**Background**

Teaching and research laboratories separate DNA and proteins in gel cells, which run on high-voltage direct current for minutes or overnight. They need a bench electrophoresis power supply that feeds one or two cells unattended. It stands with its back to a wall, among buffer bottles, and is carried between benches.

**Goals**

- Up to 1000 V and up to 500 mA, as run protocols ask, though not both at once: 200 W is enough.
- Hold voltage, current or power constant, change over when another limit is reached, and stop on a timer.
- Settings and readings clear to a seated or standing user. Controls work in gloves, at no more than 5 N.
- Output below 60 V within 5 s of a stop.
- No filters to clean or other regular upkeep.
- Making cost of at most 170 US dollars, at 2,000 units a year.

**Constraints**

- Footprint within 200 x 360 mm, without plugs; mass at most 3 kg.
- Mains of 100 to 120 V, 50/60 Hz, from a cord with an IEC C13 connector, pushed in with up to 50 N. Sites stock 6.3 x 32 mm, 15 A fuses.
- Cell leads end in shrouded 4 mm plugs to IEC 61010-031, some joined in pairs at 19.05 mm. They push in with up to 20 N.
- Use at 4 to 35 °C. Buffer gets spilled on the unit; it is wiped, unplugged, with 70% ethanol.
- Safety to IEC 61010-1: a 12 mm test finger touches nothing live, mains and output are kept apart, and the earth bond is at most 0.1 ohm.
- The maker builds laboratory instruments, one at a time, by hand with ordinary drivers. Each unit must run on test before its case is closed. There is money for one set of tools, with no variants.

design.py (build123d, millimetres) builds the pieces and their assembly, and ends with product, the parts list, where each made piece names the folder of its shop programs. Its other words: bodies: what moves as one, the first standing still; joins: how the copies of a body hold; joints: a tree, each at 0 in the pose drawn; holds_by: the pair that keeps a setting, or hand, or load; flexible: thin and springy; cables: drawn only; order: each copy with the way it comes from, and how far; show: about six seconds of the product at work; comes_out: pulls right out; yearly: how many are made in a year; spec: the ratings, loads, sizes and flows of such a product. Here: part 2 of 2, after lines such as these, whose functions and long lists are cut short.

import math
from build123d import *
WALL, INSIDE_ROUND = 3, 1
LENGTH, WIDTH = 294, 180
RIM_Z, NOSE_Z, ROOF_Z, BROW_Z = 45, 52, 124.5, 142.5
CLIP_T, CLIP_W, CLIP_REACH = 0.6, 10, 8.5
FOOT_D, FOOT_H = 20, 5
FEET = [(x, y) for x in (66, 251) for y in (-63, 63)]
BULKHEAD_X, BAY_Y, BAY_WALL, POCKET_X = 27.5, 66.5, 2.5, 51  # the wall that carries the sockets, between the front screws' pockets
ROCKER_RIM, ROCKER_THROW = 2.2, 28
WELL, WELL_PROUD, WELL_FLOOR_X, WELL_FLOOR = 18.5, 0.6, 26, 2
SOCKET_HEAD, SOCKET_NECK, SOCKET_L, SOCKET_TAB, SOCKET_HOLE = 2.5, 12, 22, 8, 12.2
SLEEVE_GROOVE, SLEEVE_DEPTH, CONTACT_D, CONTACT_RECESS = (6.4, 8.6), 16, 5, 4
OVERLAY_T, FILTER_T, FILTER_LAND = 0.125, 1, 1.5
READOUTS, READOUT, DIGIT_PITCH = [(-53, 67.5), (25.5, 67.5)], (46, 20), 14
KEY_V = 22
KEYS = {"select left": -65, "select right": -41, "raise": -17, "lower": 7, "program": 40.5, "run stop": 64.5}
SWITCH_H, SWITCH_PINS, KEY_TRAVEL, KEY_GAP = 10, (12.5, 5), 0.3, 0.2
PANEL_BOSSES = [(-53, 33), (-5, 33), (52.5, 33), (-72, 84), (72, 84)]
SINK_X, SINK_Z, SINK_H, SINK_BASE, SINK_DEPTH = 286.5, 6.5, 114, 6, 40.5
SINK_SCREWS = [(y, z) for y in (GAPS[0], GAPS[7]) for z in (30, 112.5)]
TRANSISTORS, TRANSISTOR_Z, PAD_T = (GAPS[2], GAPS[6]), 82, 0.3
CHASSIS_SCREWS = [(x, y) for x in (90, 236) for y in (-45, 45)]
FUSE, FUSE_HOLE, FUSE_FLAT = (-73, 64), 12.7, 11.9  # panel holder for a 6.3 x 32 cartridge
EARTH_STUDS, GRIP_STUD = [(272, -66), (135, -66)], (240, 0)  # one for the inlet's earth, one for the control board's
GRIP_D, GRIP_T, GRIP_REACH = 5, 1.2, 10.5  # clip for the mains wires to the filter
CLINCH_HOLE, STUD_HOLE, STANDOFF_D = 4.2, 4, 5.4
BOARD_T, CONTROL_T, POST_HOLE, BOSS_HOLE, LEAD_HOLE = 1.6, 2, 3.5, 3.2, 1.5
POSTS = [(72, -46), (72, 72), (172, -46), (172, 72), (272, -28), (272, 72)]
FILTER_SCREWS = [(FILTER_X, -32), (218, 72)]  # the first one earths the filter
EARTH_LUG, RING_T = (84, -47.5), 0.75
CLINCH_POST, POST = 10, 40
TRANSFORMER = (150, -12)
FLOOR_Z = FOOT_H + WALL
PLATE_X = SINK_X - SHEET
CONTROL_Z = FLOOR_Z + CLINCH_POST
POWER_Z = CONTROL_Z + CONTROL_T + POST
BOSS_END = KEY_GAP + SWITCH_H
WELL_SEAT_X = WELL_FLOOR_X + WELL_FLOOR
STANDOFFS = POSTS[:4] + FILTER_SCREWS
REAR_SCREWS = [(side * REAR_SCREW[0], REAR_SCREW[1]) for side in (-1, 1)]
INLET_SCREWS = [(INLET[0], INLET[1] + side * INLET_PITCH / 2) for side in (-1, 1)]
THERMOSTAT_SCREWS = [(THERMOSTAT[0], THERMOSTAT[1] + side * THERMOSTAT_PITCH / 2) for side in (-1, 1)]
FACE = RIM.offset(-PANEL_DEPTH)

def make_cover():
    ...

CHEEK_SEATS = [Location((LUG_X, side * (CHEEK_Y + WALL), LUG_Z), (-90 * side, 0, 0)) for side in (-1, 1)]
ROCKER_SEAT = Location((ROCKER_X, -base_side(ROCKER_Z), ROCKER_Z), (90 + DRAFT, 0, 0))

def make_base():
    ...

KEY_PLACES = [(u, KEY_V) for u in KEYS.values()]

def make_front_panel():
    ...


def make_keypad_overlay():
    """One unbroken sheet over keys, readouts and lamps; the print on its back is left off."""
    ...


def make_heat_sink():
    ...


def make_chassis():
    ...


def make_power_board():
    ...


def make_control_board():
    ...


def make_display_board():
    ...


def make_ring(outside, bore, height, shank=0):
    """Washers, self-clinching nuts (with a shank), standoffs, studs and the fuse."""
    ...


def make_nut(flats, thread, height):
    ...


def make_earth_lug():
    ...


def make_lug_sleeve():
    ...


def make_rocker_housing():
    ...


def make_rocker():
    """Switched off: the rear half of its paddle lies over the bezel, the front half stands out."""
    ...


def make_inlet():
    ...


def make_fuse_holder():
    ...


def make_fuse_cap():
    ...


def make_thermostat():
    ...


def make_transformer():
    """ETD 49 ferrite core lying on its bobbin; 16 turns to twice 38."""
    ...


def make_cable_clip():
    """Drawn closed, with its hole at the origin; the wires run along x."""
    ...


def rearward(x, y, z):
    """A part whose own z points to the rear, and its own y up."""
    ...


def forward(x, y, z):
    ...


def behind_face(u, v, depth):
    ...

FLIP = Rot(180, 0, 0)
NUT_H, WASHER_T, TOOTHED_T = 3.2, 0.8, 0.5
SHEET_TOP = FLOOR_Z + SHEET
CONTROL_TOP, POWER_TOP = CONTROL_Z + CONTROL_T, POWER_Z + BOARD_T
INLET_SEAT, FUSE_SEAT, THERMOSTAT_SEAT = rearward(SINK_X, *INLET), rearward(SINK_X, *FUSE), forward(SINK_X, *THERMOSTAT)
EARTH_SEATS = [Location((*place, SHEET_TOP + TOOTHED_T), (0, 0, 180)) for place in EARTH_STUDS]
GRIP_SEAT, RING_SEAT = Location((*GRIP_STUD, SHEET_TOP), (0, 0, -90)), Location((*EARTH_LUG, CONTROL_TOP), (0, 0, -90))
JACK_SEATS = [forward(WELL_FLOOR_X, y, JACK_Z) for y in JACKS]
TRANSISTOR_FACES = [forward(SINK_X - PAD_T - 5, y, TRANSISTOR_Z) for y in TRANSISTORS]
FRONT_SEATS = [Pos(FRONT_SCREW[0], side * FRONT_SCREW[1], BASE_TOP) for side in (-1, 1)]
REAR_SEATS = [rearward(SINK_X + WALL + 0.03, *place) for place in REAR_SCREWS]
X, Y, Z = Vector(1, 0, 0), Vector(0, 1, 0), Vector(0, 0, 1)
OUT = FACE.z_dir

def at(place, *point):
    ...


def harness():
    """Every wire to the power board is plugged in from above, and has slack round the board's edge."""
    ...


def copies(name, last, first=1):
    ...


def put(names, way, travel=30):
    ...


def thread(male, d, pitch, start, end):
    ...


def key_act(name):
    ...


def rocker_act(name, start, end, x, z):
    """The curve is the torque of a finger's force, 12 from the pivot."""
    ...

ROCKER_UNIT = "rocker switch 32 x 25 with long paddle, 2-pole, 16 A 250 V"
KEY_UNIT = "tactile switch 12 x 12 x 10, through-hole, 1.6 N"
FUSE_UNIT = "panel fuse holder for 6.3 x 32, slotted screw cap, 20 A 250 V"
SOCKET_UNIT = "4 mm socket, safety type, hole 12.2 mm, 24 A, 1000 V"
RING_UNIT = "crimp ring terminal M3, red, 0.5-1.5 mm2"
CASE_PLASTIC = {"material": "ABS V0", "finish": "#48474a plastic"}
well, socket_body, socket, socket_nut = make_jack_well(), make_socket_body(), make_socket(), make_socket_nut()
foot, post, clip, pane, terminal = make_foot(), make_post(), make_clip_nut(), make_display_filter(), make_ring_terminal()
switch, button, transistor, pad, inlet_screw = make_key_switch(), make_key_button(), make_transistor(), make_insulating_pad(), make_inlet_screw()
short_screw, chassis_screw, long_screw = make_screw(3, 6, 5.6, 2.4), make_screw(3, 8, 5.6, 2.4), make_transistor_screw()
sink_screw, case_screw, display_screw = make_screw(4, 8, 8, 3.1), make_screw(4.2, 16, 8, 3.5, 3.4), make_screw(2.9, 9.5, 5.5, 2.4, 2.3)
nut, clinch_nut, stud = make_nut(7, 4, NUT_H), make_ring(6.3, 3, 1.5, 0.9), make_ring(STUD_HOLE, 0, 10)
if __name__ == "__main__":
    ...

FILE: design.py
    washer, large_washer, toothed_washer = make_ring(9, 4.3, WASHER_T), make_ring(9, 3.2, WASHER_T), make_ring(8, 4.3, TOOTHED_T)
    small_washer, spring_washer = make_ring(7, 3.2, 0.5), make_ring(6.2, 3.1, 0.8)
    standoff, rear_standoff = make_ring(STANDOFF_D, 3, CLINCH_POST), make_ring(STANDOFF_D, 3, CLINCH_POST + CONTROL_T)
    assembly = Compound(children=[
        Location((0, 0, 0)) * make_base(),  # Base-1
        Location((0, 0, 0)) * make_cover(),  # Cover-1
        *[Pos(*place, FOOT_H) * foot for place in FEET],  # Foot
        *[seat * clip for seat in FRONT_SEATS],  # Clip nut
        *[seat * Pos(0, 0, -WALL) * FLIP * case_screw for seat in FRONT_SEATS],  # Case screw
        FACE.location * make_front_panel(),  # Front panel-1
        *[behind_face(*place, FILTER_T) * pane for place in READOUTS],  # Display filter
        FACE.location * make_keypad_overlay(),  # Keypad overlay-1
        behind_face(0, 0, BOSS_END + BOARD_T) * make_display_board(),  # Display board-1
        *[behind_face(*place, BOSS_END) * switch for place in KEY_PLACES],  # Key switch
        *[behind_face(*place, BOSS_END) * button for place in KEY_PLACES],  # Key button
        *[behind_face(*place, BOSS_END + BOARD_T) * FLIP * display_screw for place in PANEL_BOSSES],  # Display screw
        *[seat * Pos(0, 0, 0.02) * display_screw for seat in CHEEK_SEATS],  # Display screw
        *[seat * well for seat in JACK_SEATS[::2]],  # Black jack well
        *[seat * well for seat in JACK_SEATS[1::2]],  # Red jack well
        *[seat * socket_body for seat in JACK_SEATS[::2]],  # Black socket body
        *[seat * socket_body for seat in JACK_SEATS[1::2]],  # Red socket body
        *[seat * socket for seat in JACK_SEATS],  # Socket
        *[seat * Pos(0, 0, WELL_SEAT_X - BULKHEAD_X - WALL - 0.04) * socket_nut for seat in JACK_SEATS],  # Socket nut
        ROCKER_SEAT * make_rocker_housing(),  # Mains switch-1
        ROCKER_SEAT * Pos(0, 0, 1) * make_rocker(),  # Rocker-1
        Location((0, 0, 0)) * make_chassis(),  # Chassis-1
        *[Pos(*place, SHEET_TOP) * clinch_nut for place in CHASSIS_SCREWS],  # Clinch nut
        *[forward(PLATE_X, *place) * clinch_nut for place in INLET_SCREWS + REAR_SCREWS],  # Clinch nut
        *[Pos(*place, FOOT_H) * FLIP * large_washer for place in CHASSIS_SCREWS],  # Large washer
        *[Pos(*place, FOOT_H - WASHER_T) * FLIP * chassis_screw for place in CHASSIS_SCREWS],  # Chassis screw
        *[seat * large_washer for seat in REAR_SEATS],  # Large washer
        *[seat * Pos(0, 0, WASHER_T) * chassis_screw for seat in REAR_SEATS],  # Chassis screw
        *[Pos(*place, FLOOR_Z) * standoff for place in STANDOFFS],  # Standoff
        *[Pos(*place, FLOOR_Z) * rear_standoff for place in POSTS[4:]],  # Rear standoff
        *[Pos(*place, FLOOR_Z) * stud for place in (*EARTH_STUDS, GRIP_STUD)],  # Stud
        *[seat * terminal for seat in EARTH_SEATS],  # Earth terminal
        *[seat * Pos(0, 0, z) * toothed_washer for z in (-TOOTHED_T, 0.8) for seat in EARTH_SEATS],  # Toothed washer
        *[seat * Pos(0, 0, 0.8 + TOOTHED_T) * nut for seat in EARTH_SEATS],  # Nut
        GRIP_SEAT * make_cable_clip(),  # Cable clip-1
        GRIP_SEAT * Pos(0, 0, 2 * GRIP_T) * washer,  # Washer
        GRIP_SEAT * Pos(0, 0, 2 * GRIP_T + WASHER_T) * nut,  # Nut
        INLET_SEAT * make_inlet(),  # Mains inlet-1
        *[rearward(SINK_X + 3, *place) * inlet_screw for place in INLET_SCREWS],  # Inlet screw
        FUSE_SEAT * make_fuse_holder(),  # Fuse holder-1
        forward(PLATE_X, *FUSE) * make_nut(15, FUSE_HOLE - 0.2, 3),  # Fuse holder nut-1
        FUSE_SEAT * Pos(0, 0, -33) * make_ring(6.3, 0, 32),  # Fuse-1
        FUSE_SEAT * Pos(0, 0, 2.5) * make_fuse_cap(),  # Fuse cap-1
        Location((SINK_X, 0, 0)) * make_heat_sink(),  # Heat sink-1
        *[forward(PLATE_X, *place) * toothed_washer for place in SINK_SCREWS],  # Toothed washer
        *[forward(PLATE_X - TOOTHED_T, *place) * sink_screw for place in SINK_SCREWS],  # Sink screw
        THERMOSTAT_SEAT * make_thermostat(),  # Thermostat-1
        *[forward(SINK_X - 0.7, *place) * short_screw for place in THERMOSTAT_SCREWS],  # Short screw
        Location((0, 0, CONTROL_Z)) * make_control_board(),  # Control board-1
        *[Pos(*place, CONTROL_TOP) * chassis_screw for place in FILTER_SCREWS],  # Chassis screw
        RING_SEAT * make_earth_lug(),  # Earth lug-1
        RING_SEAT * make_lug_sleeve(),  # Lug sleeve-1
        RING_SEAT * Pos(0, 0, RING_T) * spring_washer,  # Spring washer
        RING_SEAT * Pos(0, 0, RING_T + 0.8) * chassis_screw,  # Chassis screw
        Pos(*EARTH_LUG, CONTROL_Z) * FLIP * make_nut(5.5, 3, 2.4),  # Small nut-1
        *[Pos(*place, POWER_Z - POST) * post for place in POSTS],  # Post
        Location((0, 0, POWER_Z)) * make_power_board(),  # Power board-1
        *[Pos(*place, POWER_TOP) * short_screw for place in POSTS],  # Short screw
        Location((*TRANSFORMER, POWER_TOP)) * make_transformer(),  # Transformer-1
        *[forward(SINK_X, y, TRANSISTOR_Z) * pad for y in TRANSISTORS],  # Insulating pad
        *[forward(SINK_X - PAD_T, y, TRANSISTOR_Z) * transistor for y in TRANSISTORS],  # Transistor
        *[face * small_washer for face in TRANSISTOR_FACES],  # Small washer
        *[face * Pos(0, 0, 0.5) * spring_washer for face in TRANSISTOR_FACES],  # Spring washer
        *[face * Pos(0, 0, 1.3) * long_screw for face in TRANSISTOR_FACES],  # Transistor screw
    ])

JACK_NAMES = [(f"{colour} jack well-{k}", f"{colour} socket body-{k}") for k in (1, 2) for colour in ("Black", "Red")]
SOCKET_BODY = {"bought": SOCKET_UNIT, "material": "pa6", "grams": 2.3, "threads": [thread(True, SOCKET_NECK, 1, 0, -SOCKET_L)]}
PLUG_AT = at(JACK_SEATS[0], 0, 0, SOCKET_HEAD - CONTACT_RECESS)
product = {
    "name": "Electrophoresis power supply, 1000 V 500 mA",
    "yearly": 2000,
    "pieces": {
        "Base": {"folder": "base", **CASE_PLASTIC},
        "Cover": {"folder": "cover", "material": "ABS V0", "finish": "#dcd8b8 plastic"},
        "Front panel": {"folder": "front_panel", **CASE_PLASTIC},
        "Keypad overlay": {"folder": "keypad_overlay", "material": "PET", "finish": "clear", "flexible": True},
        "Display filter": {"folder": "display_filter", "material": "PC", "finish": "translucent #701428 plastic"},
        "Black jack well": {"folder": "jack_well", "material": "PA6 V0", "finish": "#28282a plastic"},
        "Red jack well": {"folder": "jack_well", "material": "PA6 V0", "finish": "#8c2424 plastic"},
        "Chassis": {"folder": "chassis", "material": "aluminium 5052-H32", "finish": "aluminium"},
        "Heat sink": {"folder": "heat_sink", "material": "aluminium 6063-T6", "finish": "black anodised"},
        "Power board": {"folder": "power_board", "material": "FR4", "finish": "green"},
        "Control board": {"folder": "control_board", "material": "FR4", "finish": "green"},
        "Display board": {"folder": "display_board", "material": "FR4", "finish": "green"},
        "Black socket body": {**SOCKET_BODY, "finish": "black plastic"},
        "Red socket body": {**SOCKET_BODY, "finish": "#8c2424 plastic"},
        "Socket": {"bought": SOCKET_UNIT, "material": "brass, nickel-plated", "finish": "nickel", "grams": 2},
        "Socket nut": {"bought": SOCKET_UNIT, "material": "brass, nickel-plated", "finish": "nickel", "grams": 1.5, "threads": [thread(False, SOCKET_NECK, 1, -WELL_FLOOR, -WELL_FLOOR - 3)]},
        "Mains switch": {"bought": ROCKER_UNIT, "material": "pa66", "finish": "black plastic", "grams": 12},
        "Rocker": {"bought": ROCKER_UNIT, "material": "pa66", "finish": "black plastic", "grams": 4},
        "Key switch": {"bought": KEY_UNIT, "material": "pa6", "finish": "black plastic", "grams": 0.9},
        "Key button": {"bought": KEY_UNIT, "material": "pom", "finish": "red plastic", "grams": 0.4},
        "Mains inlet": {"bought": "IEC appliance inlet C14, screwed, 6.3 mm tabs, 15 A 125 V", "material": "pa6", "finish": "black plastic", "grams": 12},  # 10 A at 250 V
        "Fuse holder": {"bought": FUSE_UNIT, "material": "phenolic", "finish": "black plastic", "grams": 9,
                        "threads": [thread(True, FUSE_HOLE - 0.2, 1, 0, -12), thread(False, 9, 1.5, 2.5, -5.5)]},
        "Fuse cap": {"bought": FUSE_UNIT, "material": "phenolic", "finish": "black plastic", "grams": 3, "threads": [thread(True, 9, 1.5, 0, -6)]},
        "Fuse holder nut": {"bought": "panel nut 12.5 x 1", "material": "brass", "finish": "nickel", "grams": 2, "threads": [thread(False, FUSE_HOLE - 0.2, 1, 0, 3)]},
        "Fuse": {"bought": "cartridge fuse 6.3 x 32, 15 A 250 V, slow", "material": "ceramic", "finish": "white", "grams": 3},
        "Transformer": {"bought": "ferrite transformer ETD 49, 16 : 38 + 38 turns, leakage 30 uH, 4 kV, loss 5 W", "material": "ferrite", "finish": "#c8b43c plastic", "grams": 210},
        "Transistor": {"bought": "MOSFET IPW60R060P7 TO-247, 600 V, loss 6 W", "material": "epoxy", "finish": "black plastic", "grams": 6},
        "Insulating pad": {"bought": "thermal pad TO-247, glass-reinforced, self-adhesive, 4 kV", "material": "silicone", "finish": "grey rubber", "grams": 0.4},
        "Thermostat": {"bought": "bimetal disc thermostat 70 C, opens when hot, 10 A 250 V", "material": "phenolic", "finish": "black plastic", "grams": 6},
        "Foot": {"bought": "self-adhesive rubber foot 20 x 5, 6 kg", "material": "polyurethane", "finish": "black rubber", "grams": 1.5},
        "Clip nut": {"bought": "U clip nut for tapping screw 4.2, panel 3", "material": "spring steel", "finish": "blackened steel", "grams": 1.5,
                     "threads": [thread(False, 4.2, -1.89, WALL + CLIP_T, WALL + 2 * CLIP_T + 1.4)]},  # its helix is ready formed, not cut by the screw
        "Post": {"bought": "male-female hexagon standoff M3 x 40 + 6, 5.5 across flats, brass", "material": "brass", "finish": "brass", "grams": 8.9,
                 "threads": [thread(True, 3, 0.5, -0.75, -6), thread(False, 3, 0.5, POST, POST - 6)]},
        "Earth lug": {"bought": RING_UNIT, "material": "copper, tinned", "finish": "tin", "grams": 0.4},
        "Lug sleeve": {"bought": RING_UNIT, "material": "pvc", "finish": "red plastic", "grams": 0.1},
        "Earth terminal": {"bought": "ring tongue with crimp barrel, for stud M4 and wire of 2.5 mm2", "material": "copper, tinned", "finish": "tin", "grams": 0.8},
        "Toothed washer": {"bought": "serrated lock washer M4, DIN 6798 A, 4.3 x 8 x 0.5", "material": "spring steel", "finish": "zinc steel", "grams": 0.15},
        "Spring washer": {"bought": "spring lock washer M3, DIN 127 B, 3.1 x 6.2 x 0.8", "material": "spring steel", "finish": "zinc steel", "grams": 0.1},
        "Large washer": {"bought": "large or penny washer ISO7093 M3, 9 x 0.8, zinc steel", "material": "mild steel", "finish": "zinc steel", "grams": 0.35},
        "Cable clip": {"bought": "nylon P-clip for a bundle of 5, 10 wide, M4", "material": "pa6", "finish": "black plastic", "grams": 0.6},
        "Washer": {"bought": "ISO7089 M4"},
        "Small washer": {"bought": "ISO7089 M3"},
        "Case screw": {"bought": "TAPPING 4.2x16"},
        "Display screw": {"bought": "TAPPING 2.9x9.5"},
        "Short screw": {"bought": "ISO7045 M3x6"},
        "Chassis screw": {"bought": "ISO7045 M3x8"},
        "Transistor screw": {"bought": "ISO4762 M3x12"},
        "Sink screw": {"bought": "ISO7045 M4x8"},
        "Inlet screw": {"bought": "ISO10642 M3x8"},
        "Nut": {"bought": "ISO4032 M4"},
        "Small nut": {"bought": "ISO4032 M3"},
        "Clinch nut": {"bought": "CLINCH M3"},
        **{name: {"bought": f"self-clinching standoff with thick barrel of {STANDOFF_D}, M3, {length} long", "material": "mild steel", "finish": "zinc steel", "grams": 1.3,
                  "threads": [thread(False, 3, 0.5, length, 0)]} for name, length in (("Standoff", CLINCH_POST), ("Rear standoff", CLINCH_POST + CONTROL_T))},
        "Stud": {"bought": "STUD M4x10"},
    },
    "bodies": {"case": ["Base-1"], "rocker": ["Rocker-1"], "fuse cap": ["Fuse cap-1", "Fuse-1"], **{f"button {k}": [f"Key button-{k}"] for k in range(1, 7)}},
    "joins": [
        *[[name, "Base-1", "glue"] for name in copies("Foot", 4)],
        *[[name, "Keypad overlay-1", "glue"] for name in ["Front panel-1", *copies("Display filter", 2)]],
        *[[name, "Heat sink-1", "glue"] for name in copies("Insulating pad", 2)],  # feet, overlay and pads are self-adhesive; that layer is left out
        *[[name, "Chassis-1", "press"] for name in copies("Clinch nut", 8) + copies("Standoff", 6) + copies("Rear standoff", 2) + copies("Stud", 3)],
        *[[name, "Cover-1", "clamp"] for name in copies("Clip nut", 2)],
        *[[name, "Display board-1", "solder"] for name in copies("Key switch", 6)],
        *[[name, "Power board-1", "solder"] for name in ["Transformer-1", *copies("Transistor", 2)]],
        ["Transformer-1", "Power board-1", "glue"],  # silicone under its bobbin takes its weight off the pins
        ["Mains switch-1", "Base-1", "snap"],
        ["Fuse-1", "Fuse cap-1", "press"],  # a spring collet in the cap grips the ferrule, and lets go by hand
    ],
    "joints": [
        {"name": "mains", "type": "hinge", "on": "case", "moves": "rocker", "at": at(ROCKER_SEAT, 0, 0, 1), "axis": -Plane(ROCKER_SEAT).y_dir,
         "range": [0, ROCKER_THROW], "holds_by": ["Rocker-1", "Mains switch-1"]},
        {"name": "fuse", "type": "screw", "on": "case", "moves": "fuse cap", "at": FUSE_SEAT.position, "axis": X, "pitch": 1.5, "range": [0, 1440], "comes_out": True},
        # Each button is sprung inside its switch; the overlay bends with it, but is drawn flat
        *[{"name": name, "type": "slide", "on": "case", "moves": f"button {k}", "at": at(FACE.location, KEYS[name], KEY_V, 0), "axis": -OUT, "range": [0, KEY_TRAVEL]}
          for k, name in enumerate(KEYS, 1)],
    ],
    "cables": harness(),  # wires end on headers in keyed plugs and on tabs in insulated receptacles, which are left out
    "order": [
        {"put": ["Base-1"]},
        put(copies("Foot", 4), -Z),
        *[step for k, (well, body) in enumerate(JACK_NAMES, 1) for step in (put(well, -X), put([body, f"Socket-{k}"], -X, 55), put(f"Socket nut-{k}", X))],
        {"group": "chassis", "steps": [
            {"put": ["Chassis-1"]},
            put(copies("Clinch nut", 4), Z),
            put(copies("Clinch nut", 8, 5), -X),
            put(copies("Standoff", 6) + copies("Rear standoff", 2) + copies("Stud", 3), -Z),
            put("Heat sink-1", X),
            put(copies("Toothed washer", 8, 5), -X, 10),
            put(copies("Sink screw", 4), -X, 10),
            put("Thermostat-1", -X),
            put(copies("Short screw", 2), -X, 10),
            put("Fuse holder-1", X, 50),
            put("Fuse holder nut-1", -X, 50),
            put(copies("Insulating pad", 2), -X),
            *[put(names, Z, 12) for names in (copies("Toothed washer", 2), copies("Earth terminal", 2), copies("Toothed washer", 4, 3), copies("Nut", 2))],
            *[put(name, Z, 12) for name in ("Cable clip-1", "Washer-1", "Nut-3")],
        ]},
        put("@chassis", Z, 60),
        put(copies("Large washer", 4), -Z),
        put(copies("Chassis screw", 4), -Z),
        put(["Mains switch-1", "Rocker-1"], -Y, 35),
        {"group": "control", "steps": [
            {"put": ["Control board-1"]},
            *[put(names, Z, 12) for names in (["Earth lug-1", "Lug sleeve-1"], "Spring washer-1", "Chassis screw-9")],
            put("Small nut-1", -Z, 12),
        ]},
        put("@control", Z, 110),
        put(copies("Chassis screw", 8, 7), Z),
        put(copies("Post", 6), Z, 110),
        {"group": "power", "steps": [{"put": ["Power board-1"]}, put(["Transformer-1", *copies("Transistor", 2)], Z)]},
        {"put": ["@power"], "path": [[0, 0, 3], [-22, 0, 0], [0, 0, 70]]},
        put(copies("Short screw", 8, 3), Z, 6),
        *[put(names, -X, 15) for names in (copies("Small washer", 2), copies("Spring washer", 3, 2), copies("Transistor screw", 2))],  # then soldered from above
        put("Mains inlet-1", X, 50),
        put(copies("Inlet screw", 2), X),
        {"group": "display", "steps": [{"put": ["Display board-1"]}, *[put([f"Key switch-{k}", f"Key button-{k}"], OUT) for k in range(1, 7)]]},
        {"group": "face", "steps": [
            {"put": ["Front panel-1"]},
            put(copies("Display filter", 2), OUT),
            put("Keypad overlay-1", OUT),
            put("@display", -OUT),
            put(copies("Display screw", 5), -OUT),
        ]},
        put("@face", OUT, 50),
        put("Display screw-6", -Y),
        put("Display screw-7", Y),
        {"group": "hood", "steps": [{"put": ["Cover-1"]}, put(copies("Clip nut", 2), -X, 40)]},
        put("@hood", FACE.y_dir, 120),  # the cover slides down the slope onto the panel's top edge
        put(copies("Case screw", 2), -Z, 50),
        *[put(copies(name, 6, 5), X) for name in ("Large washer", "Chassis screw")],
        {"group": "fuse", "steps": [{"put": ["Fuse cap-1"]}, put("Fuse-1", -X)]},
        put("@fuse", X, 45),
    ],
    "show": [
        {"move": {"mains": ROCKER_THROW}, "seconds": 1},
        {"light": True, "seconds": 1},
        *[{"move": {key: depth}, "seconds": 0.4} for key in ("select right", "raise", "run stop") for depth in (KEY_TRAVEL, 0)],
        {"light": True, "seconds": 1.5},
    ],
    "spec": {
        "size": [SINK_X + SINK_DEPTH, WIDTH + 4.3, BROW_Z], "range_c": [0, 40], "meets": ["water", "ethanol"], "wetted": [],  # 4.3 for the rocker's paddle
        "volts": 120, "watts": 300,  # from the mains, for 250 W at the jacks
        "mates": [["Socket-1", "4 mm socket"]],
        "loads": [{"on": "Socket-1", "newtons": 20, "way": X}, {"on": "Mains inlet-1", "newtons": 50, "way": -X}],
        "acts": [
            {"act": "plug in mains cord", "mate": "IEC C13 connector", "from": 0, "to": 16, "grip": "Mains inlet-1", "at": at(INLET_SEAT, 0, 0, 3), "hold": "Cover-1",
             "by": ["sprung contacts of the cord's connector"], "curve": [[0, 0], [4, 10], [7, 35], [14, 28], [16, 50]], "source": "usual"},
            {"act": "plug in lead", "mate": "shrouded 4 mm plug", "from": 0, "to": SLEEVE_DEPTH, "grip": "Socket-1", "at": PLUG_AT, "hold": "Cover-1",
             "by": ["spring leaves of the plug"], "curve": [[0, 0], [4, 1], [8, 14], [11, 9], [15, 9], [SLEEVE_DEPTH, 20]], "source": "usual"},
            rocker_act("switch on", 0, ROCKER_THROW, -8.5, 9.5),
            *[key_act(name) for name in ("select right", "raise", "run stop")],
            rocker_act("switch off", ROCKER_THROW, 0, 11.5, 4.5),
            {"act": "pull lead", "mate": "shrouded 4 mm plug", "from": SLEEVE_DEPTH, "to": 0, "grip": "Socket-1", "at": PLUG_AT, "hold": "Cover-1",
             "by": ["spring leaves of the plug"], "curve": [[SLEEVE_DEPTH, 11], [14, 8], [8, 8], [4, 0], [0, 0]], "source": "usual"},
        ],
    },
}
